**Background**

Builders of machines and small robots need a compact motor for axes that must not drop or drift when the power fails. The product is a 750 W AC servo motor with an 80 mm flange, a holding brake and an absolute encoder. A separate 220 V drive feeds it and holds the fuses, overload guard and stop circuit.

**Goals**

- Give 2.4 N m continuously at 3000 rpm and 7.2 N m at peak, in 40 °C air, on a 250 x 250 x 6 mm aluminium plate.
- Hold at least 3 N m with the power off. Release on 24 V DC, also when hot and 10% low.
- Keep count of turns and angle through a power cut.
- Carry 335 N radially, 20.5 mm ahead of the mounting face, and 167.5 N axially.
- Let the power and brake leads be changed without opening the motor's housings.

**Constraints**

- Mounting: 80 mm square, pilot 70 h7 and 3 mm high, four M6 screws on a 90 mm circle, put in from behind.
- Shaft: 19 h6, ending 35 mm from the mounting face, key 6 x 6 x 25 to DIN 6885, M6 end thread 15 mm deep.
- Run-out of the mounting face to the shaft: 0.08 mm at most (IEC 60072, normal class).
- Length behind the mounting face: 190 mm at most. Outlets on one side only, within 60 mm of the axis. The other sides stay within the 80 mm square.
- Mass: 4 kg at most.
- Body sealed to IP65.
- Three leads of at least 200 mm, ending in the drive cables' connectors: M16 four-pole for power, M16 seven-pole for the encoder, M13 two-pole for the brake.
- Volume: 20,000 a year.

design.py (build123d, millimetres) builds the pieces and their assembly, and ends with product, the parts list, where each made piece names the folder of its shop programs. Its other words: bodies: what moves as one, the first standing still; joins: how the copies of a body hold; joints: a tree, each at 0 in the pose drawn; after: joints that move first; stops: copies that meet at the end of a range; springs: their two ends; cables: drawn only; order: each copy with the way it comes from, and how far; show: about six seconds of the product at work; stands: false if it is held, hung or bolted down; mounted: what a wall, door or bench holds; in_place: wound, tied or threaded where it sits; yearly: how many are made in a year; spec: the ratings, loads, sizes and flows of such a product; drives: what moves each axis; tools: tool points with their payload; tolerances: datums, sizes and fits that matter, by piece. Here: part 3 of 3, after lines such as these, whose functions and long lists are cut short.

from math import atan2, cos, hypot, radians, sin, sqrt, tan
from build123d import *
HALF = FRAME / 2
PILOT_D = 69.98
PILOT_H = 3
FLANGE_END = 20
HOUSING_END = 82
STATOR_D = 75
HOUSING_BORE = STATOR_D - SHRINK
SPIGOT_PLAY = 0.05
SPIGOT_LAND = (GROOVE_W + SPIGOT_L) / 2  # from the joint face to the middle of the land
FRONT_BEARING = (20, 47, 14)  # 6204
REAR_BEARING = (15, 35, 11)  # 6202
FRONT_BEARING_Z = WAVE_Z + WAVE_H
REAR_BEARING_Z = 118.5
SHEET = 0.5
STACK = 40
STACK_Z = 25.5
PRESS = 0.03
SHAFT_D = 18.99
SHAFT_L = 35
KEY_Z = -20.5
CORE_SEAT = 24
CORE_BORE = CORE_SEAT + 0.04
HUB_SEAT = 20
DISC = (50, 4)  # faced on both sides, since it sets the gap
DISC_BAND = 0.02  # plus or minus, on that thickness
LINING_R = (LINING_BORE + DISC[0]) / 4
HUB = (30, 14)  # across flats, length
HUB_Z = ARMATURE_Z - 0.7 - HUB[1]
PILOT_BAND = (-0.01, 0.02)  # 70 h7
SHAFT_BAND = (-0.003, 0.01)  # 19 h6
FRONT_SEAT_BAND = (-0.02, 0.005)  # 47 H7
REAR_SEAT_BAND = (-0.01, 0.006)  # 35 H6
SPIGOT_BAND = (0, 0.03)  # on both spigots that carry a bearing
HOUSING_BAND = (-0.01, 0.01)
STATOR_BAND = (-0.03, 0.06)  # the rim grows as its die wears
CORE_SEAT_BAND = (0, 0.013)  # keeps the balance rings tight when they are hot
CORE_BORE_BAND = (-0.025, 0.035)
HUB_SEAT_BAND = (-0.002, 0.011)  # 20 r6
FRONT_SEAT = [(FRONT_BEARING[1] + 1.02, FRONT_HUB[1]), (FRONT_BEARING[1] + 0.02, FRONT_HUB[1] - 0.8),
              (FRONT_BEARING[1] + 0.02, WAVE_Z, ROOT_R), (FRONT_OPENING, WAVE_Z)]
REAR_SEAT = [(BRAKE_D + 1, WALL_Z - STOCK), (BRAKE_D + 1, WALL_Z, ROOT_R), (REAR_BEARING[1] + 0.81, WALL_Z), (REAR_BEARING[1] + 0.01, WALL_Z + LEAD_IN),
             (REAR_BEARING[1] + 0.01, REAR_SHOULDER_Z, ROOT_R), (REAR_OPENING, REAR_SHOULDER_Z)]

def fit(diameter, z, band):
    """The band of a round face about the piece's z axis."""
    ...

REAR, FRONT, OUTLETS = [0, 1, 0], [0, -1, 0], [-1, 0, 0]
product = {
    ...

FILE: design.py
    "spec": {"grams": 3300,
             "volts": 220, "watts": 750, "ip": 65, "mates": [["Front flange-1", "PCD 90"], ["Shaft-1", "M6"]],
             "loads": [{"on": "Shaft-1", "newtons": 335, "way": [0, 0, -1], "at": [0, KEY_Z, HALF]}, {"on": "Shaft-1", "newtons": 167.5, "way": REAR, "at": [0, -SHAFT_L, HALF]},
                       {"joint": "shaft", "newton_metres": 7.2}]},
    "tolerances": {
        "Front flange": {"features": [fit(PILOT_D, -PILOT_H / 2, PILOT_BAND), fit(FRONT_SEAT[1][0], FRONT_BEARING_Z + FRONT_BEARING[2] / 2, FRONT_SEAT_BAND),
                                      fit(HOUSING_BORE - SPIGOT_PLAY, FLANGE_END + SPIGOT_LAND, SPIGOT_BAND)]},
        "Stator housing": {"features": [fit(HOUSING_BORE, z, HOUSING_BAND) for z in (STACK_Z + STACK / 2, HOUSING_END - SPIGOT_LAND)]},
        "Brake housing": {"features": [fit(REAR_SEAT[3][0], REAR_BEARING_Z + REAR_BEARING[2] / 2, REAR_SEAT_BAND), fit(HOUSING_BORE - SPIGOT_PLAY, HOUSING_END - SPIGOT_LAND, SPIGOT_BAND)]},
        "Stator lamination": {"features": [fit(STATOR_D, SHEET / 2, STATOR_BAND)]},
        "Rotor lamination": {"features": [fit(CORE_BORE, SHEET / 2, CORE_BORE_BAND)]},
        "Shaft": {"features": [fit(SHAFT_D, KEY_Z, SHAFT_BAND), fit(CORE_SEAT, STACK_Z + STACK / 2, CORE_SEAT_BAND), fit(HUB_SEAT + PRESS, HUB_Z + HUB[1] / 2, HUB_SEAT_BAND)]},
        "Friction disc": {"datums": [[LINING_R, 0, 0]], "features": [{"at": [LINING_R, 0, DISC[1]], "place": DISC_BAND}]},
    },
    "stands": False,
    "mounted": ["Front flange-1"],
}
